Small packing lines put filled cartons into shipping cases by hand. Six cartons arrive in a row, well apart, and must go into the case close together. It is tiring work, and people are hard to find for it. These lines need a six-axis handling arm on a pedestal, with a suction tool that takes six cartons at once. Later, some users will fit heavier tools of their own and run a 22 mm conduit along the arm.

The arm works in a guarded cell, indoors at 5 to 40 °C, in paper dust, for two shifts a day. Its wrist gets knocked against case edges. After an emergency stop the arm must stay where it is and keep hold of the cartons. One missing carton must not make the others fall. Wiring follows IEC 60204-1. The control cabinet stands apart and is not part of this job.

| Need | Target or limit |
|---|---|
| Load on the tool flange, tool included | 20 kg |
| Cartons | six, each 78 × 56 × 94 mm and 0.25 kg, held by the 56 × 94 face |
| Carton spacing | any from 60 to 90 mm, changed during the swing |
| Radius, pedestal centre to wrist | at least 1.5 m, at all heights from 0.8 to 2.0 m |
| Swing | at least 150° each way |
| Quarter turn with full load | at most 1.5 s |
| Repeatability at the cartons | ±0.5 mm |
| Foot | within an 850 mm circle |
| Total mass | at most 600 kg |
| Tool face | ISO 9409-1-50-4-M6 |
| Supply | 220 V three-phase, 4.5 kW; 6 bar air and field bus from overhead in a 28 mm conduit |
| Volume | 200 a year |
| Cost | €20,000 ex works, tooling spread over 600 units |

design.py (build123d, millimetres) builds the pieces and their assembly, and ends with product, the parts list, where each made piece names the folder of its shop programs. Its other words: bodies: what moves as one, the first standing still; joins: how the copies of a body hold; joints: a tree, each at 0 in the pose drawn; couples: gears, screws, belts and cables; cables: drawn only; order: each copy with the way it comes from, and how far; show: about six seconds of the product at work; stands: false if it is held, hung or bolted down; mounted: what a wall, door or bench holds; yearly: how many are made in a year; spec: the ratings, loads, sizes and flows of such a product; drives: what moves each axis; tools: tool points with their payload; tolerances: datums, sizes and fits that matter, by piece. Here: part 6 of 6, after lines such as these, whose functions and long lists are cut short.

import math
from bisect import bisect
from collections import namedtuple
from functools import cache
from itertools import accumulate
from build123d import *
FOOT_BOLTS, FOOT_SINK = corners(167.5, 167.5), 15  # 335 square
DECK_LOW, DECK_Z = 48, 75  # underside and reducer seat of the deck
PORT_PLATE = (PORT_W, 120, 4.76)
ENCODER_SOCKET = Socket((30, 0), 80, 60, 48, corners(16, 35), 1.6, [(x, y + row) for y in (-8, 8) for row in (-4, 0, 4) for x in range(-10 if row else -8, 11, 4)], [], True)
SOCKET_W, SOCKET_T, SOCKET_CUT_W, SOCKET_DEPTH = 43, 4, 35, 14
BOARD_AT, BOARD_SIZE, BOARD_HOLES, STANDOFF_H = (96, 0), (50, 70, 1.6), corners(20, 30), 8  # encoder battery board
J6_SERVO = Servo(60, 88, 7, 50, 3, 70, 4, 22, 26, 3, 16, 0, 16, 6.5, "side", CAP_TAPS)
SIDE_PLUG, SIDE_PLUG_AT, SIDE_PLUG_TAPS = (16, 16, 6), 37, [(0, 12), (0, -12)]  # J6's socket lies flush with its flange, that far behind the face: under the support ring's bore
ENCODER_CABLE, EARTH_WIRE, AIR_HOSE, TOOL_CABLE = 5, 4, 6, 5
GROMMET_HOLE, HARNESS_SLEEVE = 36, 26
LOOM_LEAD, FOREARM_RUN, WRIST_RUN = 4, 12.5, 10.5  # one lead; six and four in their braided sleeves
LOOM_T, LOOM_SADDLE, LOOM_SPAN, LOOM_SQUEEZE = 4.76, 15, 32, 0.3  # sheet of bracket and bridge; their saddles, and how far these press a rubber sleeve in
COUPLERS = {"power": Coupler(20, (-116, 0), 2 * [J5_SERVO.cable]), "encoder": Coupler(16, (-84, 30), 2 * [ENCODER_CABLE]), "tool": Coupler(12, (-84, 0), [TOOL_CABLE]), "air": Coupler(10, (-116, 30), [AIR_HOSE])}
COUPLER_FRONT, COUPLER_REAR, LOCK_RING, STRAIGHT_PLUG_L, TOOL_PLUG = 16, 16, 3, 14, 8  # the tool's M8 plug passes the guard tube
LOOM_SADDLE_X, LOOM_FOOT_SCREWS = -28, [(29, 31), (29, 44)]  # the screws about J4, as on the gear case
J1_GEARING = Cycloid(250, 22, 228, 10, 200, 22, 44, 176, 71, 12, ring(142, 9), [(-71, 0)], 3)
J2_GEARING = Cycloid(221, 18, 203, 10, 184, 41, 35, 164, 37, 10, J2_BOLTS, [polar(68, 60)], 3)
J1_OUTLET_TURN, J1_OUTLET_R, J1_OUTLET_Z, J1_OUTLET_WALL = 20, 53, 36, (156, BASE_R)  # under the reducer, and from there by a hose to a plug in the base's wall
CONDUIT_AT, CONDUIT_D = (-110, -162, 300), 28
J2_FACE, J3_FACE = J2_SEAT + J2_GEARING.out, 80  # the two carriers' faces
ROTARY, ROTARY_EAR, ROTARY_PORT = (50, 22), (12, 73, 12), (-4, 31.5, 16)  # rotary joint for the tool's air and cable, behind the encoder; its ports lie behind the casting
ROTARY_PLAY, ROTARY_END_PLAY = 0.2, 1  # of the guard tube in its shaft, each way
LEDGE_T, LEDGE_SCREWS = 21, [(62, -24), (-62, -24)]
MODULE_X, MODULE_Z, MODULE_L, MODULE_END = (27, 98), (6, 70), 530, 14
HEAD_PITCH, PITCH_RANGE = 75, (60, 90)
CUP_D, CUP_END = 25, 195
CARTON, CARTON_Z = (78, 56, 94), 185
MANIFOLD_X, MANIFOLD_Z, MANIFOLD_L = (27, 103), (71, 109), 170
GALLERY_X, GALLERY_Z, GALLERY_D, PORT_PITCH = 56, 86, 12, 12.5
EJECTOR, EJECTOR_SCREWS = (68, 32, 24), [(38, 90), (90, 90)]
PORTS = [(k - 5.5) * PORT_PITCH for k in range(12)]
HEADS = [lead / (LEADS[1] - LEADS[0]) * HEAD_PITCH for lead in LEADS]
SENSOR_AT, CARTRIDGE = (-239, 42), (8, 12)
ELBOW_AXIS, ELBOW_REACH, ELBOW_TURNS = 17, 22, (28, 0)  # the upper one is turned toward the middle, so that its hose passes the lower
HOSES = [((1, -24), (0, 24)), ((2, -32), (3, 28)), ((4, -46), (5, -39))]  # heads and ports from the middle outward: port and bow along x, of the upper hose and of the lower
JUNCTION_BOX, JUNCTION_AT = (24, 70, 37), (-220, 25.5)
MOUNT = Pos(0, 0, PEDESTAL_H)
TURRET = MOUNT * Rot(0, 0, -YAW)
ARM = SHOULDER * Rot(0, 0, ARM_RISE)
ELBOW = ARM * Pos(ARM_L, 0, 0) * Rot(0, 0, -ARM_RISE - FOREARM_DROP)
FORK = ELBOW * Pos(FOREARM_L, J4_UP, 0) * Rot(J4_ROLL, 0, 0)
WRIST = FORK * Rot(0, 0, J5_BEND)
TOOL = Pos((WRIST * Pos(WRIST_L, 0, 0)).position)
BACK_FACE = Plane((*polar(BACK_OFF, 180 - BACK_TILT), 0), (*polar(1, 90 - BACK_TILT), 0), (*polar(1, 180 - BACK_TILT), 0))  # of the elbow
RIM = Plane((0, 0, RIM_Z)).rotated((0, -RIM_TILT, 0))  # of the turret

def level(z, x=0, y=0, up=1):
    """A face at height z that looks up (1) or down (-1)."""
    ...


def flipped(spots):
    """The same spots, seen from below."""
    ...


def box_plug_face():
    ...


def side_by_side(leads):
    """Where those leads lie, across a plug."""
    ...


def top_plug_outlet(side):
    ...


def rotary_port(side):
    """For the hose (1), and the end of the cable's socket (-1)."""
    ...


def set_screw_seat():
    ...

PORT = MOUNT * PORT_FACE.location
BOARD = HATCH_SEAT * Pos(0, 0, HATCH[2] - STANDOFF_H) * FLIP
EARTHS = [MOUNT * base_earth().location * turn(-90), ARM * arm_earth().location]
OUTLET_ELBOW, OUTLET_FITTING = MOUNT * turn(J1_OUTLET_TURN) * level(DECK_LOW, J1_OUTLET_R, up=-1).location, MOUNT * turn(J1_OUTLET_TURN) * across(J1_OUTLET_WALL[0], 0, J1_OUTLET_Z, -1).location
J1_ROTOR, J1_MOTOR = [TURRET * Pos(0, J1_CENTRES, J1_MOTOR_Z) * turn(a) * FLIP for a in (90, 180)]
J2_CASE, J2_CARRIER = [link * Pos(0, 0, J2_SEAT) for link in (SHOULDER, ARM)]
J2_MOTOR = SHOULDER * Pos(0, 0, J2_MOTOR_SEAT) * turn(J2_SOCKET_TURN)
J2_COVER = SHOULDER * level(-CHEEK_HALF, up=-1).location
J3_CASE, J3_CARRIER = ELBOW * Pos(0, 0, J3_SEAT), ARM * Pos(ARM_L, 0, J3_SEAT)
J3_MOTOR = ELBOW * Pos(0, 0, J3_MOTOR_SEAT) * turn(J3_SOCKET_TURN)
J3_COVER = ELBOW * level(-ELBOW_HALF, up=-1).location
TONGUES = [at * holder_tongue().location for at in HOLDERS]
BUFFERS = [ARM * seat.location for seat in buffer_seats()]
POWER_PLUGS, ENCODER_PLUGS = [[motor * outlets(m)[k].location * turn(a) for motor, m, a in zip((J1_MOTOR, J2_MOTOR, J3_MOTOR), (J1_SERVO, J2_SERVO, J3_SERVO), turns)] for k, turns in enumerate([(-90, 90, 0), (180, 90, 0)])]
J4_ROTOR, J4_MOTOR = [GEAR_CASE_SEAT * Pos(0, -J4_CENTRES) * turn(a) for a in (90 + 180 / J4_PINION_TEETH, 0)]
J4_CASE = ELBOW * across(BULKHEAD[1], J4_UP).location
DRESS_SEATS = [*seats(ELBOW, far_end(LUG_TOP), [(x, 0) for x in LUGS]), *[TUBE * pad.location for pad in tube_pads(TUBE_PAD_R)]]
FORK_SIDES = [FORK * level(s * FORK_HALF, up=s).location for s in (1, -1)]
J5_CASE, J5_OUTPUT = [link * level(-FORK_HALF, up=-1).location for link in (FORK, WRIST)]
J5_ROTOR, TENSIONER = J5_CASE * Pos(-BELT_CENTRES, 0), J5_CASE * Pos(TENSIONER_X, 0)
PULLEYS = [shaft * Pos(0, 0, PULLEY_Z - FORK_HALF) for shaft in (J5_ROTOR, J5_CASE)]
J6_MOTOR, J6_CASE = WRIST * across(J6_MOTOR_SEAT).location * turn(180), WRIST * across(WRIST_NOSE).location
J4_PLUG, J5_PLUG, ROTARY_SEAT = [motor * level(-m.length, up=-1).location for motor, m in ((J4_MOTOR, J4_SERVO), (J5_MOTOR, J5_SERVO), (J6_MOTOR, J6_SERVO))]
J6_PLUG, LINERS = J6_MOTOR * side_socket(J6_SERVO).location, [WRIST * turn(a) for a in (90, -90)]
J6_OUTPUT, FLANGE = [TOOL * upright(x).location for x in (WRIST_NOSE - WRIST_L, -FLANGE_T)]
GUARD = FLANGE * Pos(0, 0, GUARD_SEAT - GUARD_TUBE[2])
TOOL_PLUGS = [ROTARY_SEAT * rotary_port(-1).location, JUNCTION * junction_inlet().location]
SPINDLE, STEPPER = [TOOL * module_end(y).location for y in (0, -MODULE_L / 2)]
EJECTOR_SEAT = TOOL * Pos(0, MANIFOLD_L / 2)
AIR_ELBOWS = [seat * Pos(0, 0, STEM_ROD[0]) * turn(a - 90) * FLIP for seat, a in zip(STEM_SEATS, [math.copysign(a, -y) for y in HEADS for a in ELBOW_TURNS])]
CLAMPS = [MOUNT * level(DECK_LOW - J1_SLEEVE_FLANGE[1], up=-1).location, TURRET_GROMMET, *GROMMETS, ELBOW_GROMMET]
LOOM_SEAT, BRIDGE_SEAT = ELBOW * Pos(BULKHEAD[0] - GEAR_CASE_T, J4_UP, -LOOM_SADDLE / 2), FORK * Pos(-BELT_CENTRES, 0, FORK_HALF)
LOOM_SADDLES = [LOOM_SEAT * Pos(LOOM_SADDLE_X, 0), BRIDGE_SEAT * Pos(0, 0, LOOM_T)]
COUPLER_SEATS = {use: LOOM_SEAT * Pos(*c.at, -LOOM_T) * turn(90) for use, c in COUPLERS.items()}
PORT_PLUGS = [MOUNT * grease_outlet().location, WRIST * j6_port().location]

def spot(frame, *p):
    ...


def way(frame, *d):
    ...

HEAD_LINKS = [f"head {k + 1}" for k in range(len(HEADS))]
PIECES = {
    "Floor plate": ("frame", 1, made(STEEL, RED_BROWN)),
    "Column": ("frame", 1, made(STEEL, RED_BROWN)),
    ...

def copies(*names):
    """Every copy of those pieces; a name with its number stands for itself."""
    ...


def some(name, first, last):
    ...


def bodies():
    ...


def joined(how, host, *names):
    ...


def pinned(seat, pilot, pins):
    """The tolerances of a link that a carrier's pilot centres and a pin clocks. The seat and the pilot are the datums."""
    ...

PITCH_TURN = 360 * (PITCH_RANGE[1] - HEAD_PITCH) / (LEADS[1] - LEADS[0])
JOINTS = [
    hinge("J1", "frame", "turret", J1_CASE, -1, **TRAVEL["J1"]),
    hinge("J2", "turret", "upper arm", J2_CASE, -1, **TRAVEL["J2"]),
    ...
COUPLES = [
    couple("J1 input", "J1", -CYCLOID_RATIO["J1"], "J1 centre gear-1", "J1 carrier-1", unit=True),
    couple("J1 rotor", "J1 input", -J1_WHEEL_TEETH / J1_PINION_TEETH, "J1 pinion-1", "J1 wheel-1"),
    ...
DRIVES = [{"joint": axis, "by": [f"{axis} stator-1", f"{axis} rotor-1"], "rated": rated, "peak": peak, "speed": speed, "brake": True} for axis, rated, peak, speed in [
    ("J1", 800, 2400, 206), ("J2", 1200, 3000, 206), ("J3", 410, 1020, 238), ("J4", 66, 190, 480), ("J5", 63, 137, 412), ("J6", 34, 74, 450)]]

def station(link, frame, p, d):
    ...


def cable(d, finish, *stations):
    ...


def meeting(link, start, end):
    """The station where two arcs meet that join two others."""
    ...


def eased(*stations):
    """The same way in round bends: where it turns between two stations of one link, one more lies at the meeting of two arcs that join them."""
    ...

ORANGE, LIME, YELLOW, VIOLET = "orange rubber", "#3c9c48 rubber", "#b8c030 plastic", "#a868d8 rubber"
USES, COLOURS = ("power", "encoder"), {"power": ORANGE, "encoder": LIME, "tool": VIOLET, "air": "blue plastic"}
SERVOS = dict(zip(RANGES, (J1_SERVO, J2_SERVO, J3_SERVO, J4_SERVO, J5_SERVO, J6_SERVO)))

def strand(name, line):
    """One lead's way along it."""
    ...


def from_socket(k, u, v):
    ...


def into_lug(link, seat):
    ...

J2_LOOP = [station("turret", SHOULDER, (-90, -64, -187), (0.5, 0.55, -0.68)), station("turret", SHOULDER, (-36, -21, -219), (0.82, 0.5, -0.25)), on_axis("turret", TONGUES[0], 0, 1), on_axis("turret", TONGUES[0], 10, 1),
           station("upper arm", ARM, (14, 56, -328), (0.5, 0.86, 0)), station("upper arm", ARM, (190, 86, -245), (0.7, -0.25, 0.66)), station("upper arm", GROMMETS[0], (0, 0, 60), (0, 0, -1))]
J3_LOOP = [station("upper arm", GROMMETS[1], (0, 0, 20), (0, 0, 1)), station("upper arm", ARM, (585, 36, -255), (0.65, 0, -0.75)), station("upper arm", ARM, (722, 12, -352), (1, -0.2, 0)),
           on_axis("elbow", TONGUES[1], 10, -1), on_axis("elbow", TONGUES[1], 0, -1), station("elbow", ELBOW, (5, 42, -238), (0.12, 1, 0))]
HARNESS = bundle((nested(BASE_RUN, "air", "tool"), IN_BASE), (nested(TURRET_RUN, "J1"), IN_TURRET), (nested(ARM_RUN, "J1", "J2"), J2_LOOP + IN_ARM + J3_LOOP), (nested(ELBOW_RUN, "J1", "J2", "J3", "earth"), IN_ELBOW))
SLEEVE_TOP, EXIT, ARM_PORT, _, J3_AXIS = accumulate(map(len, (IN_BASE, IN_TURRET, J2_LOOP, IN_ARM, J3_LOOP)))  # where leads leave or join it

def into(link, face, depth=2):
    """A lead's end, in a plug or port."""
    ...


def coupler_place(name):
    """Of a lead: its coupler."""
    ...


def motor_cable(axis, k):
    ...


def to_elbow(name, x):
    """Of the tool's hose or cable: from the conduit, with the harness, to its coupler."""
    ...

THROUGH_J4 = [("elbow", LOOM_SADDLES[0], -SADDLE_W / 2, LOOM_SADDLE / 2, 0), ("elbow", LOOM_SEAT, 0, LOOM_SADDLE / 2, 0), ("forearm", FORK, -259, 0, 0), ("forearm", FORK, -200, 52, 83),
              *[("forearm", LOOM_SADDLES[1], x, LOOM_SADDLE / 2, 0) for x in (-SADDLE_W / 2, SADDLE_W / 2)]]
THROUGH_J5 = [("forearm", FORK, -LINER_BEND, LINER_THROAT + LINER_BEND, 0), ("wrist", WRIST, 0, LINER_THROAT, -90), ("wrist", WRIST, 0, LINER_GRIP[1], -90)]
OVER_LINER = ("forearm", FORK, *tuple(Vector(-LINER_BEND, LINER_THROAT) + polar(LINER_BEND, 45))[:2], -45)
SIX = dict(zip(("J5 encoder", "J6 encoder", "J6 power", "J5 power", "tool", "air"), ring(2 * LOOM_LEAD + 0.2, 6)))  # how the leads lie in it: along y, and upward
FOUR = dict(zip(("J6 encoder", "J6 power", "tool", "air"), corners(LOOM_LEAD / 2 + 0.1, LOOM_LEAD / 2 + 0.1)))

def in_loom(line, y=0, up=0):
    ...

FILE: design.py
def loom_lead(name):
    """From its coupler in the elbow to the J5 plug, the J6 plug or the rotary joint."""
    (use, k), side = coupler_place(name), math.copysign(1, SIX[name][0])
    (x, y), u = COUPLERS[use].at, -side * side_by_side(len(COUPLERS[use].cables) * [LOOM_LEAD])[k][0]
    mouth, bend = COUPLER_FRONT + STRAIGHT_PLUG_L - 2, (LOOM_SADDLE_X - x) / 3.6  # the rear leads arch over the front ones
    start = [station("elbow", COUPLER_SEATS[use], (u, 0, z), (0, 0, 1)) for z in [COUPLER_FRONT - 2] * (use == "air") + [mouth]] + [station("elbow", LOOM_SEAT, (x + bend, 0.9 * y + u, mouth - LOOM_T + bend), (1, -y / 100, 0))]
    if name not in FOUR:
        rest = [into("forearm", J5_PLUG * top_plug_outlet(side).location)]
    elif name.startswith("J6"):
        rest = [*in_loom(THROUGH_J5, *FOUR[name]), station("wrist", WRIST, (FOUR[name][1], FOUR[name][0], J6_SERVO.side / 2 + SIDE_PLUG[2] - 2), (0, 0, -1))]
    else:
        rest = [*in_loom(THROUGH_J5, *FOUR[name]), station("wrist", WRIST, (-15.5, 3 * side, 31.2), (-1, 0, 0)), station("wrist", WRIST, (-46, 4 * side, 31.5), (-1, 0, 0)), station("wrist", WRIST, (-60, 18 * side, 31.5), (0, side, 0)),
                station("wrist", ROTARY_SEAT, (18, side * ROTARY_PORT[1], ROTARY_PORT[2]), (-1, 0, 0)), *[into("wrist", ROTARY_SEAT * rotary_port(1).location)] * (use == "air")]
    return cable(LOOM_LEAD, COLOURS[use], *eased(*start, *in_loom(THROUGH_J4, *SIX[name]), *rest))


def on_tool(p, d):
    return station("tool", TOOL, p, d)


def from_rotary(y):
    """The rotary joint's own leads lie loose in the guard tube, and turn with the tool; they come off at the ejector and at the junction box."""
    return [station("tool", GUARD, (y, 0, -ROTARY_END_PLAY), (0, 0, 1)), on_tool((MODULE_X[0] + LEDGE_T, y, 0), (1, 0, 0))]


def vacuum_hose(k):
    """From a port of the manifold to a stem, in a bow that holds the length for the widest pitch and the stem's whole stroke."""
    link, head = HEAD_LINKS[k // 2], HEADS[k // 2]
    port, bow = HOSES[int(abs(head) // HEAD_PITCH)][k % 2]
    start = on_tool((GALLERY_X, math.copysign(PORTS[len(PORTS) // 2 + port], head), MANIFOLD_Z[1]), (0, 0, 1))
    end = station(link, AIR_ELBOWS[k], (ELBOW_REACH, 0, ELBOW_AXIS), (-1, 0, 0))
    _, middle, heading = meeting(link, start, end)
    crest = link, middle + Vector(*way(TOOL, 1, 0, 0)) * bow, heading
    return cable(4, "clear", start, meeting("tool", start, crest), meeting(link, crest, end), end)


CONDUIT = [((-200, -160, 1360), (-0.15, -0.6, 1)), ((-195, -200, 1500), (0.25, -0.1, 1)), ((-142, -205, 1620), (0.1, 0, 1)), ((-142, -205, 1770), (0, 0, 1)),
           ((-151, -205, 2090), (-0.12, 0, 1)), ((-196, -205, 2225), (0, 0, 1)), ((-161, -205, 2345), (0.3, 0, 1)), ((-151, -205, 2395), (0.1, 0, 1))]  # it passes outside the upper arm
CABLES = [
    *[motor_cable(axis, k) for axis in SERVOS for k in (0, 1)],
    cable(EARTH_WIRE, YELLOW, from_socket(0, -12, -26), station("frame", PORT, (-56, -14, -30), (-0.3, 1, 0)), into_lug("frame", EARTHS[0])),
    cable(EARTH_WIRE, YELLOW, from_socket(0, 12, -26), *strand("earth", HARNESS[:ARM_PORT]), into_lug("upper arm", EARTHS[1])),
    *[cable(HARNESS_SLEEVE, "black plastic", *loop) for loop in (J2_LOOP, J3_LOOP)],  # braided sleeves over the two free loops
    cable(3, "black rubber", station("frame", BOARD, (-17, 0, BOARD_SIZE[2] + 5), (0, 0, 1)), station("frame", PORT, (60, 14, -32), (-1, 0.5, 0)), station("frame", PORT, (ENCODER_SOCKET.at[0] + 13, 9, PORT_PLATE[2] - SOCKET_DEPTH), (0, 0, 1))),  # long enough to lay the hatch aside
    cable(8, "clear", station("frame", OUTLET_ELBOW, (12, 0, DECK_LOW - J1_OUTLET_Z), (1, 0, 0)), station("frame", OUTLET_FITTING, (0, 0, 12), (0, 0, -1))),  # spent grease of J1
    cable(CONDUIT_D, "#a8b058 plastic", station("turret", TURRET, CONDUIT_AT, (0, 0, 1)), *[station("turret", Location(), p, d) for p, d in CONDUIT]),
    to_elbow("air", 4), to_elbow("tool", -4), *[loom_lead(name) for name in SIX],
    cable(FOREARM_RUN, "black plastic", *eased(*in_loom(THROUGH_J4))), cable(WRIST_RUN, "black plastic", *in_loom([THROUGH_J4[-1], THROUGH_J5[0], OVER_LINER, *THROUGH_J5[1:]])),  # the loom's braided sleeves
    cable(LOOM_LEAD, COLOURS["air"], *from_rotary(2.2), on_tool((74, 28, -2), (0, 1, 0)), on_tool((70, 76, -2), (0, 1, 0)), on_tool((40, 100, -4), (-1, 0, 0)),
          on_tool((12, 100, 24), (0, 0, 1)), on_tool((12, 98, 60), (0, 0, 1)), on_tool((34, MANIFOLD_L / 2 + EJECTOR[2] / 2, GALLERY_Z - 4), (1, 0, 0))),
    cable(LOOM_LEAD, VIOLET, *from_rotary(-2.2), on_tool((72, -28, -2), (0, -1, 0)), on_tool((70, -80, -2), (0, -1, 0)), on_tool((42, -108, -2), (-1, 0, 0)),
          into("tool", TOOL_PLUGS[1], 2 - STRAIGHT_PLUG_L)),
    cable(4, VIOLET, on_tool((6, JUNCTION_AT[0] - JUNCTION_BOX[1] / 2, 38), (0, -1, 0)), on_tool((6, -330, 49), (0, -1, 0)), on_tool((32, -386, 49), (1, -0.2, 0)), on_tool((46, -388, 34), (0, 0, -1)), on_tool((54, -369, 21), (0, 1, 0))),
    cable(4, VIOLET, on_tool((60, -361, 47), (0, -1, 0)), on_tool((80, -378, 47), (1, 0, 0)), on_tool((128, -330, 47), (0, 1, 0)), on_tool((128, SENSOR_AT[0] - 5, 45), (0, 1, 0))),
    cable(3, "black rubber", on_tool((20, JUNCTION_AT[0], 44), (0, 0, 1)), on_tool((30, -110, 112), (0.1, 1, 0)), on_tool((31, 70, 112), (0, 1, 0)), on_tool((36, MANIFOLD_L / 2 + 8, 106), (0, 0.6, -1))),
    *[vacuum_hose(k) for k in range(len(PORTS))],  # cut to length for the widest pitch with the stems pushed in
]


# ---- Order of assembly
def put(*names):
    return {"put": copies(*names)}


def bring(frame, d, travel, *names):
    """Puts those pieces in from direction d of that frame."""
    return {"put": copies(*names), "from": way(frame, *d), "travel": travel}


def along(frame, moves, *names):
    """The same, by several straight moves, from their place outward."""
    return {"put": copies(*names), "path": [[round(v, 3) for v in (frame * Pos(*move)).position - frame.position] for move in moves]}


def group(name, *steps):
    return {"group": name, "steps": list(steps)}


UP, DOWN, AHEAD_X, BACK_X = (0, 0, 1), (0, 0, -1), (1, 0, 0), (-1, 0, 0)


def motor_steps(axis, rotor, key_copy=None):
    return [put(*(f"{axis} {part}" for part in ("stator", "brake", "encoder", "rotor"))), bring(rotor, AHEAD_X, 20, key_copy or f"{axis} key")]


def pinion_steps(axis, rotor):
    return [*motor_steps(axis, rotor), *[bring(rotor, UP, 60, f"{axis} {part}") for part in ("pinion", "end washer", "end screw")]]


def cycloid_steps(axis, case, motor):
    """Seal, reducer and motor of J2 or J3."""
    return [bring(motor, DOWN, 80, f"{axis} seal"),
            group(f"{axis} reducer", put(f"{axis} case", f"{axis} carrier", f"{axis} input gear"), bring(case, DOWN, 80, f"{axis} O-ring")),
            bring(case, UP, 110, f"@{axis} reducer"), bring(case, UP, 70, f"{axis} case screw"),
            group(f"{axis} motor", *motor_steps(axis, motor)), bring(motor, DOWN, 120, f"@{axis} motor"), bring(motor, DOWN, 200, f"{axis} motor screw"),
            bring(motor, UP, 40, f"{axis} seal washer"), bring(motor, UP, 80, f"{axis} centre screw")]


def cover_steps(axis, k, cover):
    """Cover and harness bracket of J2 or J3."""
    return [bring(cover, UP, 160, f"{axis} motor cover"), bring(cover, UP, 170, f"{axis} cover screw"),
            bring(cover, UP, 20, f"Harness bracket-{k + 1}"), bring(cover, UP, 30, *some("Harness bracket screw", 2 * k + 1, 2 * k + 2)),
            bring(TONGUES[k], UP, 20, f"Harness saddle-{k + 1}"), bring(TONGUES[k], UP, 20, *some("Harness saddle screw", 2 * k + 1, 2 * k + 2))]


def clamp_steps(k, grommet, screws):
    return [bring(CLAMPS[k], UP, 20, *names) for names in ([grommet], [f"Clamp plate-{k + 1}"], screws)]


def saddle_steps(k):
    """Of the loom, in the elbow or on the fork."""
    return [bring(LOOM_SADDLES[k], UP, 20, *names) for names in ([f"Loom sleeve-{k + 1}"], [f"Loom saddle-{k + 1}"], some("Loom saddle screw", 2 * k + 1, 2 * k + 2))]


# All screws of the reducers are of class 12.9. Screws in turning parts and in through holes of the gear rooms get thread locker; the faces of the cycloidal carriers,
# of the J1, J4 and J6 motors, of the J4 and J6 reducers and of the gear case get sealant, and so does the keyed bore of the J6 wave generator. The gear rooms are filled with fluid reducer grease.
# All six motors go in without leads. The harness is drawn in from its plugs and couplers toward the base, bare contacts first, which then latch into the sockets; it is laid into
# the open saddles and clamped at every wall. The loom is built and tested beforehand, and drawn in from the fork's window toward the elbow, one plug after the other.
# The covers go on last. Each axis is then set to zero with the gauge.
ORDER = [
    put("Floor plate"), bring(MOUNT, UP, 50, "Column"), bring(MOUNT, UP, 950, "Gusset"), bring(MOUNT, UP, 50, "Top plate"), bring(MOUNT, UP, 40, "Base dowel"),
    group("foot",
          put("Turret"), bring(MOUNT, UP, 250, "J1 seal"),
          group("J1 reducer", put("J1 case", "J1 carrier", "J1 centre gear"), bring(MOUNT, UP, 90, "J1 O-ring"), bring(MOUNT, UP, 50, "J1 wheel"), bring(MOUNT, UP, 50, "J1 wheel screw"),
                bring(MOUNT, UP, 30, "J1 outer ring", "J1 balls", "J1 inner ring")),  # pressed on by its inner ring; the outer ring slides in the turret
          bring(MOUNT, DOWN, 100, "@J1 reducer"), bring(MOUNT, DOWN, 70, "J1 case screw"),
          group("base", put("Base"), bring(MOUNT, UP, 70, "J1 stop pin"), bring(MOUNT, UP, 50, "J1 buffer"), bring(MOUNT, UP, 30, "Carrier dowel-1"),
                bring(OUTLET_ELBOW, UP, 20, "Outlet elbow"), bring(OUTLET_FITTING, UP, 20, "Outlet fitting"), bring(PORT_PLUGS[0], UP, 20, "Port plug-1")),
          group("sleeve", put("J1 sleeve"), bring(MOUNT, UP, 160, "J1 sleeve O-ring")),
          bring(MOUNT, DOWN, 150, "@base"), bring(MOUNT, DOWN, 110, "J1 carrier screw"), bring(MOUNT, DOWN, 220, "@sleeve"), bring(MOUNT, DOWN, 60, "J1 sleeve screw"),
          *clamp_steps(0, "Harness clamp", ["Harness clamp screw"])),
    bring(MOUNT, UP, 40, "@foot"), *[along(MOUNT, [(0, 0, 50), (x, y, 0)], copy) for (x, y), copy in zip(FOOT_BOLTS, copies("Foot bolt"))],
    bring(MOUNT, UP, 210, "Grease nipple-1"),
    group("J1 motor", *pinion_steps("J1", J1_ROTOR)), bring(MOUNT, UP, 260, "@J1 motor"), bring(MOUNT, UP, 220, "J1 motor screw"),
    *cycloid_steps("J2", J2_CASE, J2_MOTOR), bring(J2_CASE, DOWN, 60, "Grease nipple-2"), bring(J2_CASE, UP, 30, "J2 screw cover"),
    group("upper arm", put("Upper arm"), bring(ARM, DOWN, 30, *some("Carrier dowel", 2, 4)), *[bring(at, UP, 20, *parts) for at, *parts in zip(BUFFERS, copies("Stop buffer"), copies("Buffer pad"))]),
    bring(ARM, UP, 40, "@upper arm"), bring(ARM, UP, 90, "J2 carrier screw"), bring(ARM, UP, 50, "Grease plug-1", "Grease plug-2"),
    group("elbow", put("Elbow"), *cycloid_steps("J3", J3_CASE, J3_MOTOR), bring(J3_CASE, DOWN, 70, "Grease nipple-3")),
    bring(ARM, DOWN, 100, "@elbow"), bring(ARM, UP, 70, "J3 carrier screw"),

    group("forearm",
          put("Fork"), bring(FORK, BACK_X, 40, "Fork dowel", "Fork grommet"), bring(FORK, BACK_X, 30, "Forearm tube"), bring(FORK, BACK_X, 310, "Fork screw"),
          group("seal plate", put("Seal plate"), bring(FORK, BACK_X, 20, "J4 seal")), bring(FORK, BACK_X, 30, "@seal plate"),
          bring(FORK, AHEAD_X, 160, "Wrist body"), bring(J5_CASE, UP, 50, "J5 case", "J5 output", "J5 wave generator"), bring(J5_CASE, UP, 30, "J5 case screw"), bring(FORK, UP, 140, "J5 output screw"),
          bring(FORK, UP, 40, "Support ring"), bring(FORK, UP, 40, "Support ring screw"), bring(FORK, UP, 30, "J5 outer ring", "J5 balls", "J5 inner ring"), bring(FORK, UP, 20, "Circlip"),
          bring(J6_CASE, UP, 60, "J6 case", "J6 output", "J6 wave generator", "J6 seal"), bring(J6_CASE, UP, 40, "J6 case screw"),
          group("J6 motor", *motor_steps("J6", J6_MOTOR)), bring(J6_MOTOR, DOWN, 135, "@J6 motor"), bring(J6_MOTOR, DOWN, 120, "J6 motor screw"),
          bring(PORT_PLUGS[1], UP, 50, "J6 set screw"), bring(PORT_PLUGS[1], UP, 20, "Port plug-2"),
          group("flange", put("Tool flange"), bring(FLANGE, DOWN, 30, "Guard tube")), bring(FLANGE, UP, 180, "@flange"), bring(FLANGE, UP, 40, "Tool flange screw"),
          bring(ROTARY_SEAT, UP, 20, "Rotary joint body", "Rotary joint shaft"), bring(ROTARY_SEAT, UP, 25, "Rotary joint screw"),
          group("J5 motor", *motor_steps("J5", J5_ROTOR, "J5 key-1"), bring(J5_ROTOR, UP, 40, "Motor plate"), bring(J5_ROTOR, DOWN, 130, "J5 motor screw"), bring(J5_ROTOR, UP, 30, "Pulley-1"), bring(PULLEYS[0] * set_screw_seat().location, UP, 20, "Pulley set screw-1")),
          bring(J5_CASE, UP, 130, "@J5 motor"), along(J5_CASE, [(8, 0, 0), (0, 0, 30)], "J5 key-2"), bring(J5_CASE, UP, 30, "Pulley-2"), bring(PULLEYS[1] * set_screw_seat().location, UP, 20, "Pulley set screw-2"),
          bring(J5_CASE, UP, 20, "Tension block"), bring(J5_CASE, UP, 30, "Tension block screw"), {"put": copies("Belt"), "in_place": "wound"}, bring(J5_CASE, BACK_X, 40, "Tension screw"), bring(J5_CASE, UP, 30, "Motor plate screw"),  # the endless belt is slid on together with the second pulley
          group("J4 reducer", put("J4 case", "J4 output", "J4 wave generator"), bring(J4_CASE, DOWN, 30, "J4 wheel"), bring(J4_CASE, DOWN, 40, "J4 wheel screw")),
          bring(J4_CASE, DOWN, 30, "@J4 reducer"), bring(J4_CASE, DOWN, 90, "J4 output screw")),
    bring(J4_CASE, UP, 100, "J4 dowel"), bring(J4_CASE, UP, 130, "@forearm"), bring(J4_CASE, DOWN, 280, "J4 case screw"),
    group("J4 drive", put("Gear case"), group("J4 sleeve", put("J4 sleeve"), bring(J4_CASE, UP, 130, "J4 sleeve O-ring")), bring(J4_CASE, DOWN, 135, "@J4 sleeve"),
          bring(J4_CASE, DOWN, 20, "J4 sleeve screw", "Grease nipple-4", "Grease plug-3"),
          group("J4 motor", *pinion_steps("J4", J4_ROTOR)), bring(J4_CASE, DOWN, 50, "@J4 motor"), bring(J4_CASE, DOWN, 140, "J4 motor screw")),
    bring(J4_CASE, DOWN, 330, "@J4 drive"), bring(J4_CASE, DOWN, 280, "Gear case screw"), bring(J4_CASE, DOWN, 230, "Loom bracket"), bring(J4_CASE, DOWN, 230, "Loom bracket screw"),
    *[bring(at, UP, 10, copy) for at, copy in zip(ENCODER_PLUGS + POWER_PLUGS, copies("Encoder plug", "Power plug"))],
    *[bring(at, UP, 50, f"{axis} {part}") for axis, at in (("J4", J4_PLUG), ("J5", J5_PLUG), ("J6", J6_PLUG)) for part in ("plug", "plug screw")], bring(TOOL_PLUGS[0], UP, 12, "Tool plug-1"),
    group("liner", put("J5 liner-1"), bring(LINERS[1], (0, 1, 0), 20, "Liner bush"), bring(LINERS[1], (0, 1, 0), 20, "J5 liner-2")), bring(WRIST, UP, 40, "@liner"), bring(WRIST, UP, 20, "Liner screw"),
    bring(FORK, UP, 20, "Loom bridge"), bring(FORK, UP, 20, "Loom bridge screw"), *saddle_steps(1), *saddle_steps(0),
    *[along(LOOM_SEAT, [(0, 0, 18 * side), (-170, 0, 0)], *[name for use in COUPLERS if (name := f"Loom {use} {part}") in PIECES]) for part, side in (("socket", -1), ("ring", 1), ("plug", 1))],
    *[step for k, copy in enumerate(copies("Turret grommet", "Grommet", "Elbow grommet")) for step in clamp_steps(k + 1, copy, some("Clamp plate screw", 2 * k + 1, 2 * k + 2))], bring(TURRET, UP, 20, "Conduit gland"),
    *[bring(at, UP, 30, f"{name}-{k + 1}") for k, at in enumerate(EARTHS) for name in ("Earth lug", "Earth screw")],
    group("connector plate", put("Connector plate"), bring(PORT, UP, 30, "Power socket", "Socket", "Encoder socket"), bring(PORT, UP, 40, "Socket screw")),
    bring(PORT, UP, 50, "@connector plate"), bring(PORT, UP, 30, "Connector plate screw"),
    group("battery hatch", put("Battery hatch"), bring(PORT, UP, 20, "Standoff"), bring(BOARD, UP, 20, "Battery board"), bring(BOARD, UP, 20, "Board screw")),
    bring(PORT, UP, 40, "@battery hatch"), bring(PORT, UP, 20, "Hatch screw"),
    bring(TURRET * RIM.location, UP, 90, "Turret cover"), bring(TURRET * RIM.location, UP, 90, "Turret cover screw"),
    bring(J2_CASE, UP, 20, "Box lid"), bring(J2_CASE, UP, 20, "Lid screw"), bring(TURRET * box_plug_face().location, UP, 20, "Box plug"),
    *cover_steps("J2", 0, J2_COVER), *cover_steps("J3", 1, J3_COVER),
    *[bring(ARM, UP, 60, *names) for names in (("J2 bolt cap", "J3 bolt cap"), ["Bracket"], ["Bracket screw"], ["Saddle"], ["Saddle screw"])],
    *[bring(at, UP, 30, *names) for k, at in enumerate(DRESS_SEATS) for names in ([f"Dress saddle-{k + 1}"], some("Dress saddle screw", 2 * k + 1, 2 * k + 2))],
    *[bring(ELBOW * BACK_FACE.location, UP, 50, name) for name in ("Elbow cap", "Elbow cap screw")], *[bring(ELBOW, UP, 50, name) for name in ("Side cover", "Side cover screw")],
    *[bring(WRIST, BACK_X, 30, name) for name in ("Wrist cap", "Wrist cap screw")],
    *[bring(side, UP, 45, *names) for k, side in enumerate(FORK_SIDES) for names in ([f"Fork cover-{k + 1}"], some("Fork cover screw", 4 * k + 1, 4 * k + 4))],
    *[bring(TOOL, AHEAD_X, 45, name) for name in ("Tool dowel", "Tool adapter", "Adapter screw")],
    group("suction tool",
          put("Back plate"), bring(TOOL, AHEAD_X, 45, "Ledge"), bring(TOOL, AHEAD_X, 45, "Ledge screw"),
          group("pitch changer", put("Pitch module", "Pitch screw", "Slider", "Home sensor"), bring(STEPPER, UP, 40, "Stepper", "Stepper rotor", "Stepper driver"), bring(STEPPER, UP, 100, "Stepper screw"),
                bring(TOOL, BACK_X, 20, "Junction box"), bring(TOOL, BACK_X, 40, "Junction box screw")),
          bring(TOOL, AHEAD_X, 60, "@pitch changer"), bring(TOOL, BACK_X, 30, "Module screw"),
          group("vacuum block", put("Manifold"), bring(TOOL, UP, 20, "Cartridge"), group("ejector", put("Ejector"), bring(TOOL, (0, -1, 0), 10, "Ejector O-ring")), bring(TOOL, (0, 1, 0), 20, "@ejector"), bring(TOOL, (0, 1, 0), 50, "Ejector screw")),
          bring(TOOL, AHEAD_X, 90, "@vacuum block"), bring(TOOL, BACK_X, 30, "Manifold screw"),
          bring(TOOL, AHEAD_X, 20, "Cup plate"), bring(TOOL, AHEAD_X, 20, "Cup plate screw"), bring(TOOL, AHEAD_X, 50, "Stem"), bring(TOOL, AHEAD_X, 20, "Cup"), bring(TOOL, BACK_X, 20, "Air elbow")),
    bring(TOOL, AHEAD_X, 45, "@suction tool"), bring(TOOL, AHEAD_X, 100, "Tool screw"), bring(TOOL_PLUGS[1], UP, 20, "Tool plug-2"), bring(TOOL, AHEAD_X, 40, "Carton"),
]

product = {
    "name": "Six-axis handling arm on a pedestal, with a six-carton suction tool",
    "yearly": 200,
    "pieces": {name: entry if "bought" in entry else {"folder": name.lower().replace(" ", "_"), **entry} for name, (_, _, entry) in PIECES.items()},
    "bodies": bodies(),
    "joins": [
        *joined("weld", "Column", "Floor plate", "Top plate", "Gusset"), *joined("weld", "Floor plate", "Gusset"), *joined("weld", "Top plate", "Gusset"),
        *joined("press", "Top plate", "Base dowel"), *joined("press", "Battery hatch", "Standoff"), *joined("press", "Base", "J1 stop pin", "Carrier dowel-1"), *joined("press", "J1 stop pin", "J1 buffer"),
        *joined("press", "Turret", "J1 seal", "J2 seal", "Box plug"), *joined("press", "J1 centre gear", "J1 inner ring"), *joined("glue", "J2 case", "J2 screw cover"),
        *joined("press", "Upper arm", *some("Carrier dowel", 2, 4)), *joined("glue", "Upper arm", "J2 bolt cap", "J3 bolt cap"),
        *joined("press", "Elbow", "J3 seal", "J4 dowel"), *joined("glue", "Forearm tube", "Seal plate"), *joined("press", "Seal plate", "J4 seal"),
        *joined("press", "Fork", "Fork dowel", "Fork grommet", "J5 outer ring"), *[[sleeve, saddle, "clamp"] for sleeve, saddle in zip(copies("Loom sleeve"), copies("Loom saddle"))],
        *joined("press", "Tool flange", "Tool dowel", "Guard tube"), *joined("press", "Manifold", "Cartridge"),
    ],
    "tolerances": {"Base": pinned(level(DECK_Z), J1_GEARING.carrier, J1_GEARING.dowels), "Upper arm": pinned(level(J2_FACE, up=-1), J2_GEARING.carrier, flipped(J2_GEARING.dowels))},
    "joints": JOINTS,
    "couples": COUPLES,
    "drives": [*DRIVES, {"joint": "pitch", "by": ["Stepper-1", "Stepper rotor-1"], "rated": 1.2, "peak": 2, "speed": 1080}],
    "tools": [{"on": "Tool flange-1", "at": spot(TOOL, CUP_END + CARTON[0] / 2, 0, CARTON_Z), "payload_kg": 10.2}],
    # The arm works inside a guarded cell. Its cabinet holds the breaker, the fuses, the six drives with their overload guards, and the safety relay,
    # through which the stop buttons and the cell's gate cut the power of all seven motors and the brakes' 24 V.
    #   220 V three-phase, 40 A peak: drives 1 to 3 through the power socket (9 of 9 contacts). 220 V, 9 A peak: drives 4 to 6 through Socket-1 (9 of 36).
    #   24 V, 5 A: one brake output a drive, through Socket-1 (12 more). Each motor has one screened cable for its phases, its brake and the earth core that
    #   bonds it and its link. The base's casting and the upper arm, which carry no motor, have an earth wire and a screw each.
    #   5 V, 1 A: one encoder input a drive, through the encoder socket (24 of 34, and six screens); each encoder has a screened cable of three pairs.
    #   J5 and J6 go on from the elbow in the loom: phases, brakes and earths through its M20 plug (12 of 12), encoders and screens through its M16 plug (14 of 14).
    #   3.6 V, 0.2 mA: the cell on the battery board, bridged behind the encoder socket to the third pair of all six. It is changed yearly by its own hatch, with motor power off and the 5 V on.
    #   24 V switched, fused at 2.5 A, through two contacts of the safety relay in series: the power stage of the pitch stepper's driver (38 W at the shaft, 2.3 A at most), and nothing else.
    #   24 V unswitched, fused at 0.5 A: the ejector's valves and vacuum switch, and the driver's logic, which reads the home sensor. After a stop the heads stand still, and the cartons stay held.
    #   These two rails, their return and the field bus's pair are the five cores of the tool's cable: down the conduit, through the loom's M12 plug and a slip ring each, to the
    #   junction box, which keeps the rails apart. Air at 6 bar takes the same way to the ejector.
    "cables": CABLES,
    "order": ORDER,
    "show": [
        {"move": {"J1": -35, "J2": -30, "J3": 12, "J4": 28.7, "J5": -25, "J6": -13}, "seconds": 1.3},
        {"move": {"J1": -95, "J2": -12, "J3": 8, "J4": 28.7, "J5": -97, "J6": 90, "pitch": PITCH_TURN}, "seconds": 1.6},
        {"move": {"J2": 4, "J3": 2, "J5": -87}, "seconds": 0.8},
        {"move": {"J1": -50, "J2": -35, "J3": 5, "J4": 0, "J5": -30, "J6": 0, "pitch": -PITCH_TURN}, "seconds": 1.4},
        {"move": {"J1": 0, "J2": 0, "J3": 0, "J5": 0, "pitch": 0}, "seconds": 1.2},
    ],
    "stands": False,
    "mounted": ["Floor plate-1"],
    "spec": {"grams": 518000,  # an estimate: 273 kg of arm, 235 of pedestal, 10 of tool
             "mates": [["Tool flange-1", "PCD 50"]], "volts": 220, "watts": 4500,
             "flows": [{"of": "air", "bar": 0.8, "in": spot(TOOL, GALLERY_X, PORTS[0], MANIFOLD_Z[1] - 2), "out": spot(EJECTOR_SEAT, GALLERY_X, -2, GALLERY_Z), "bore": 2.5}]},  # sucked from the cups' hoses to the ejector
}
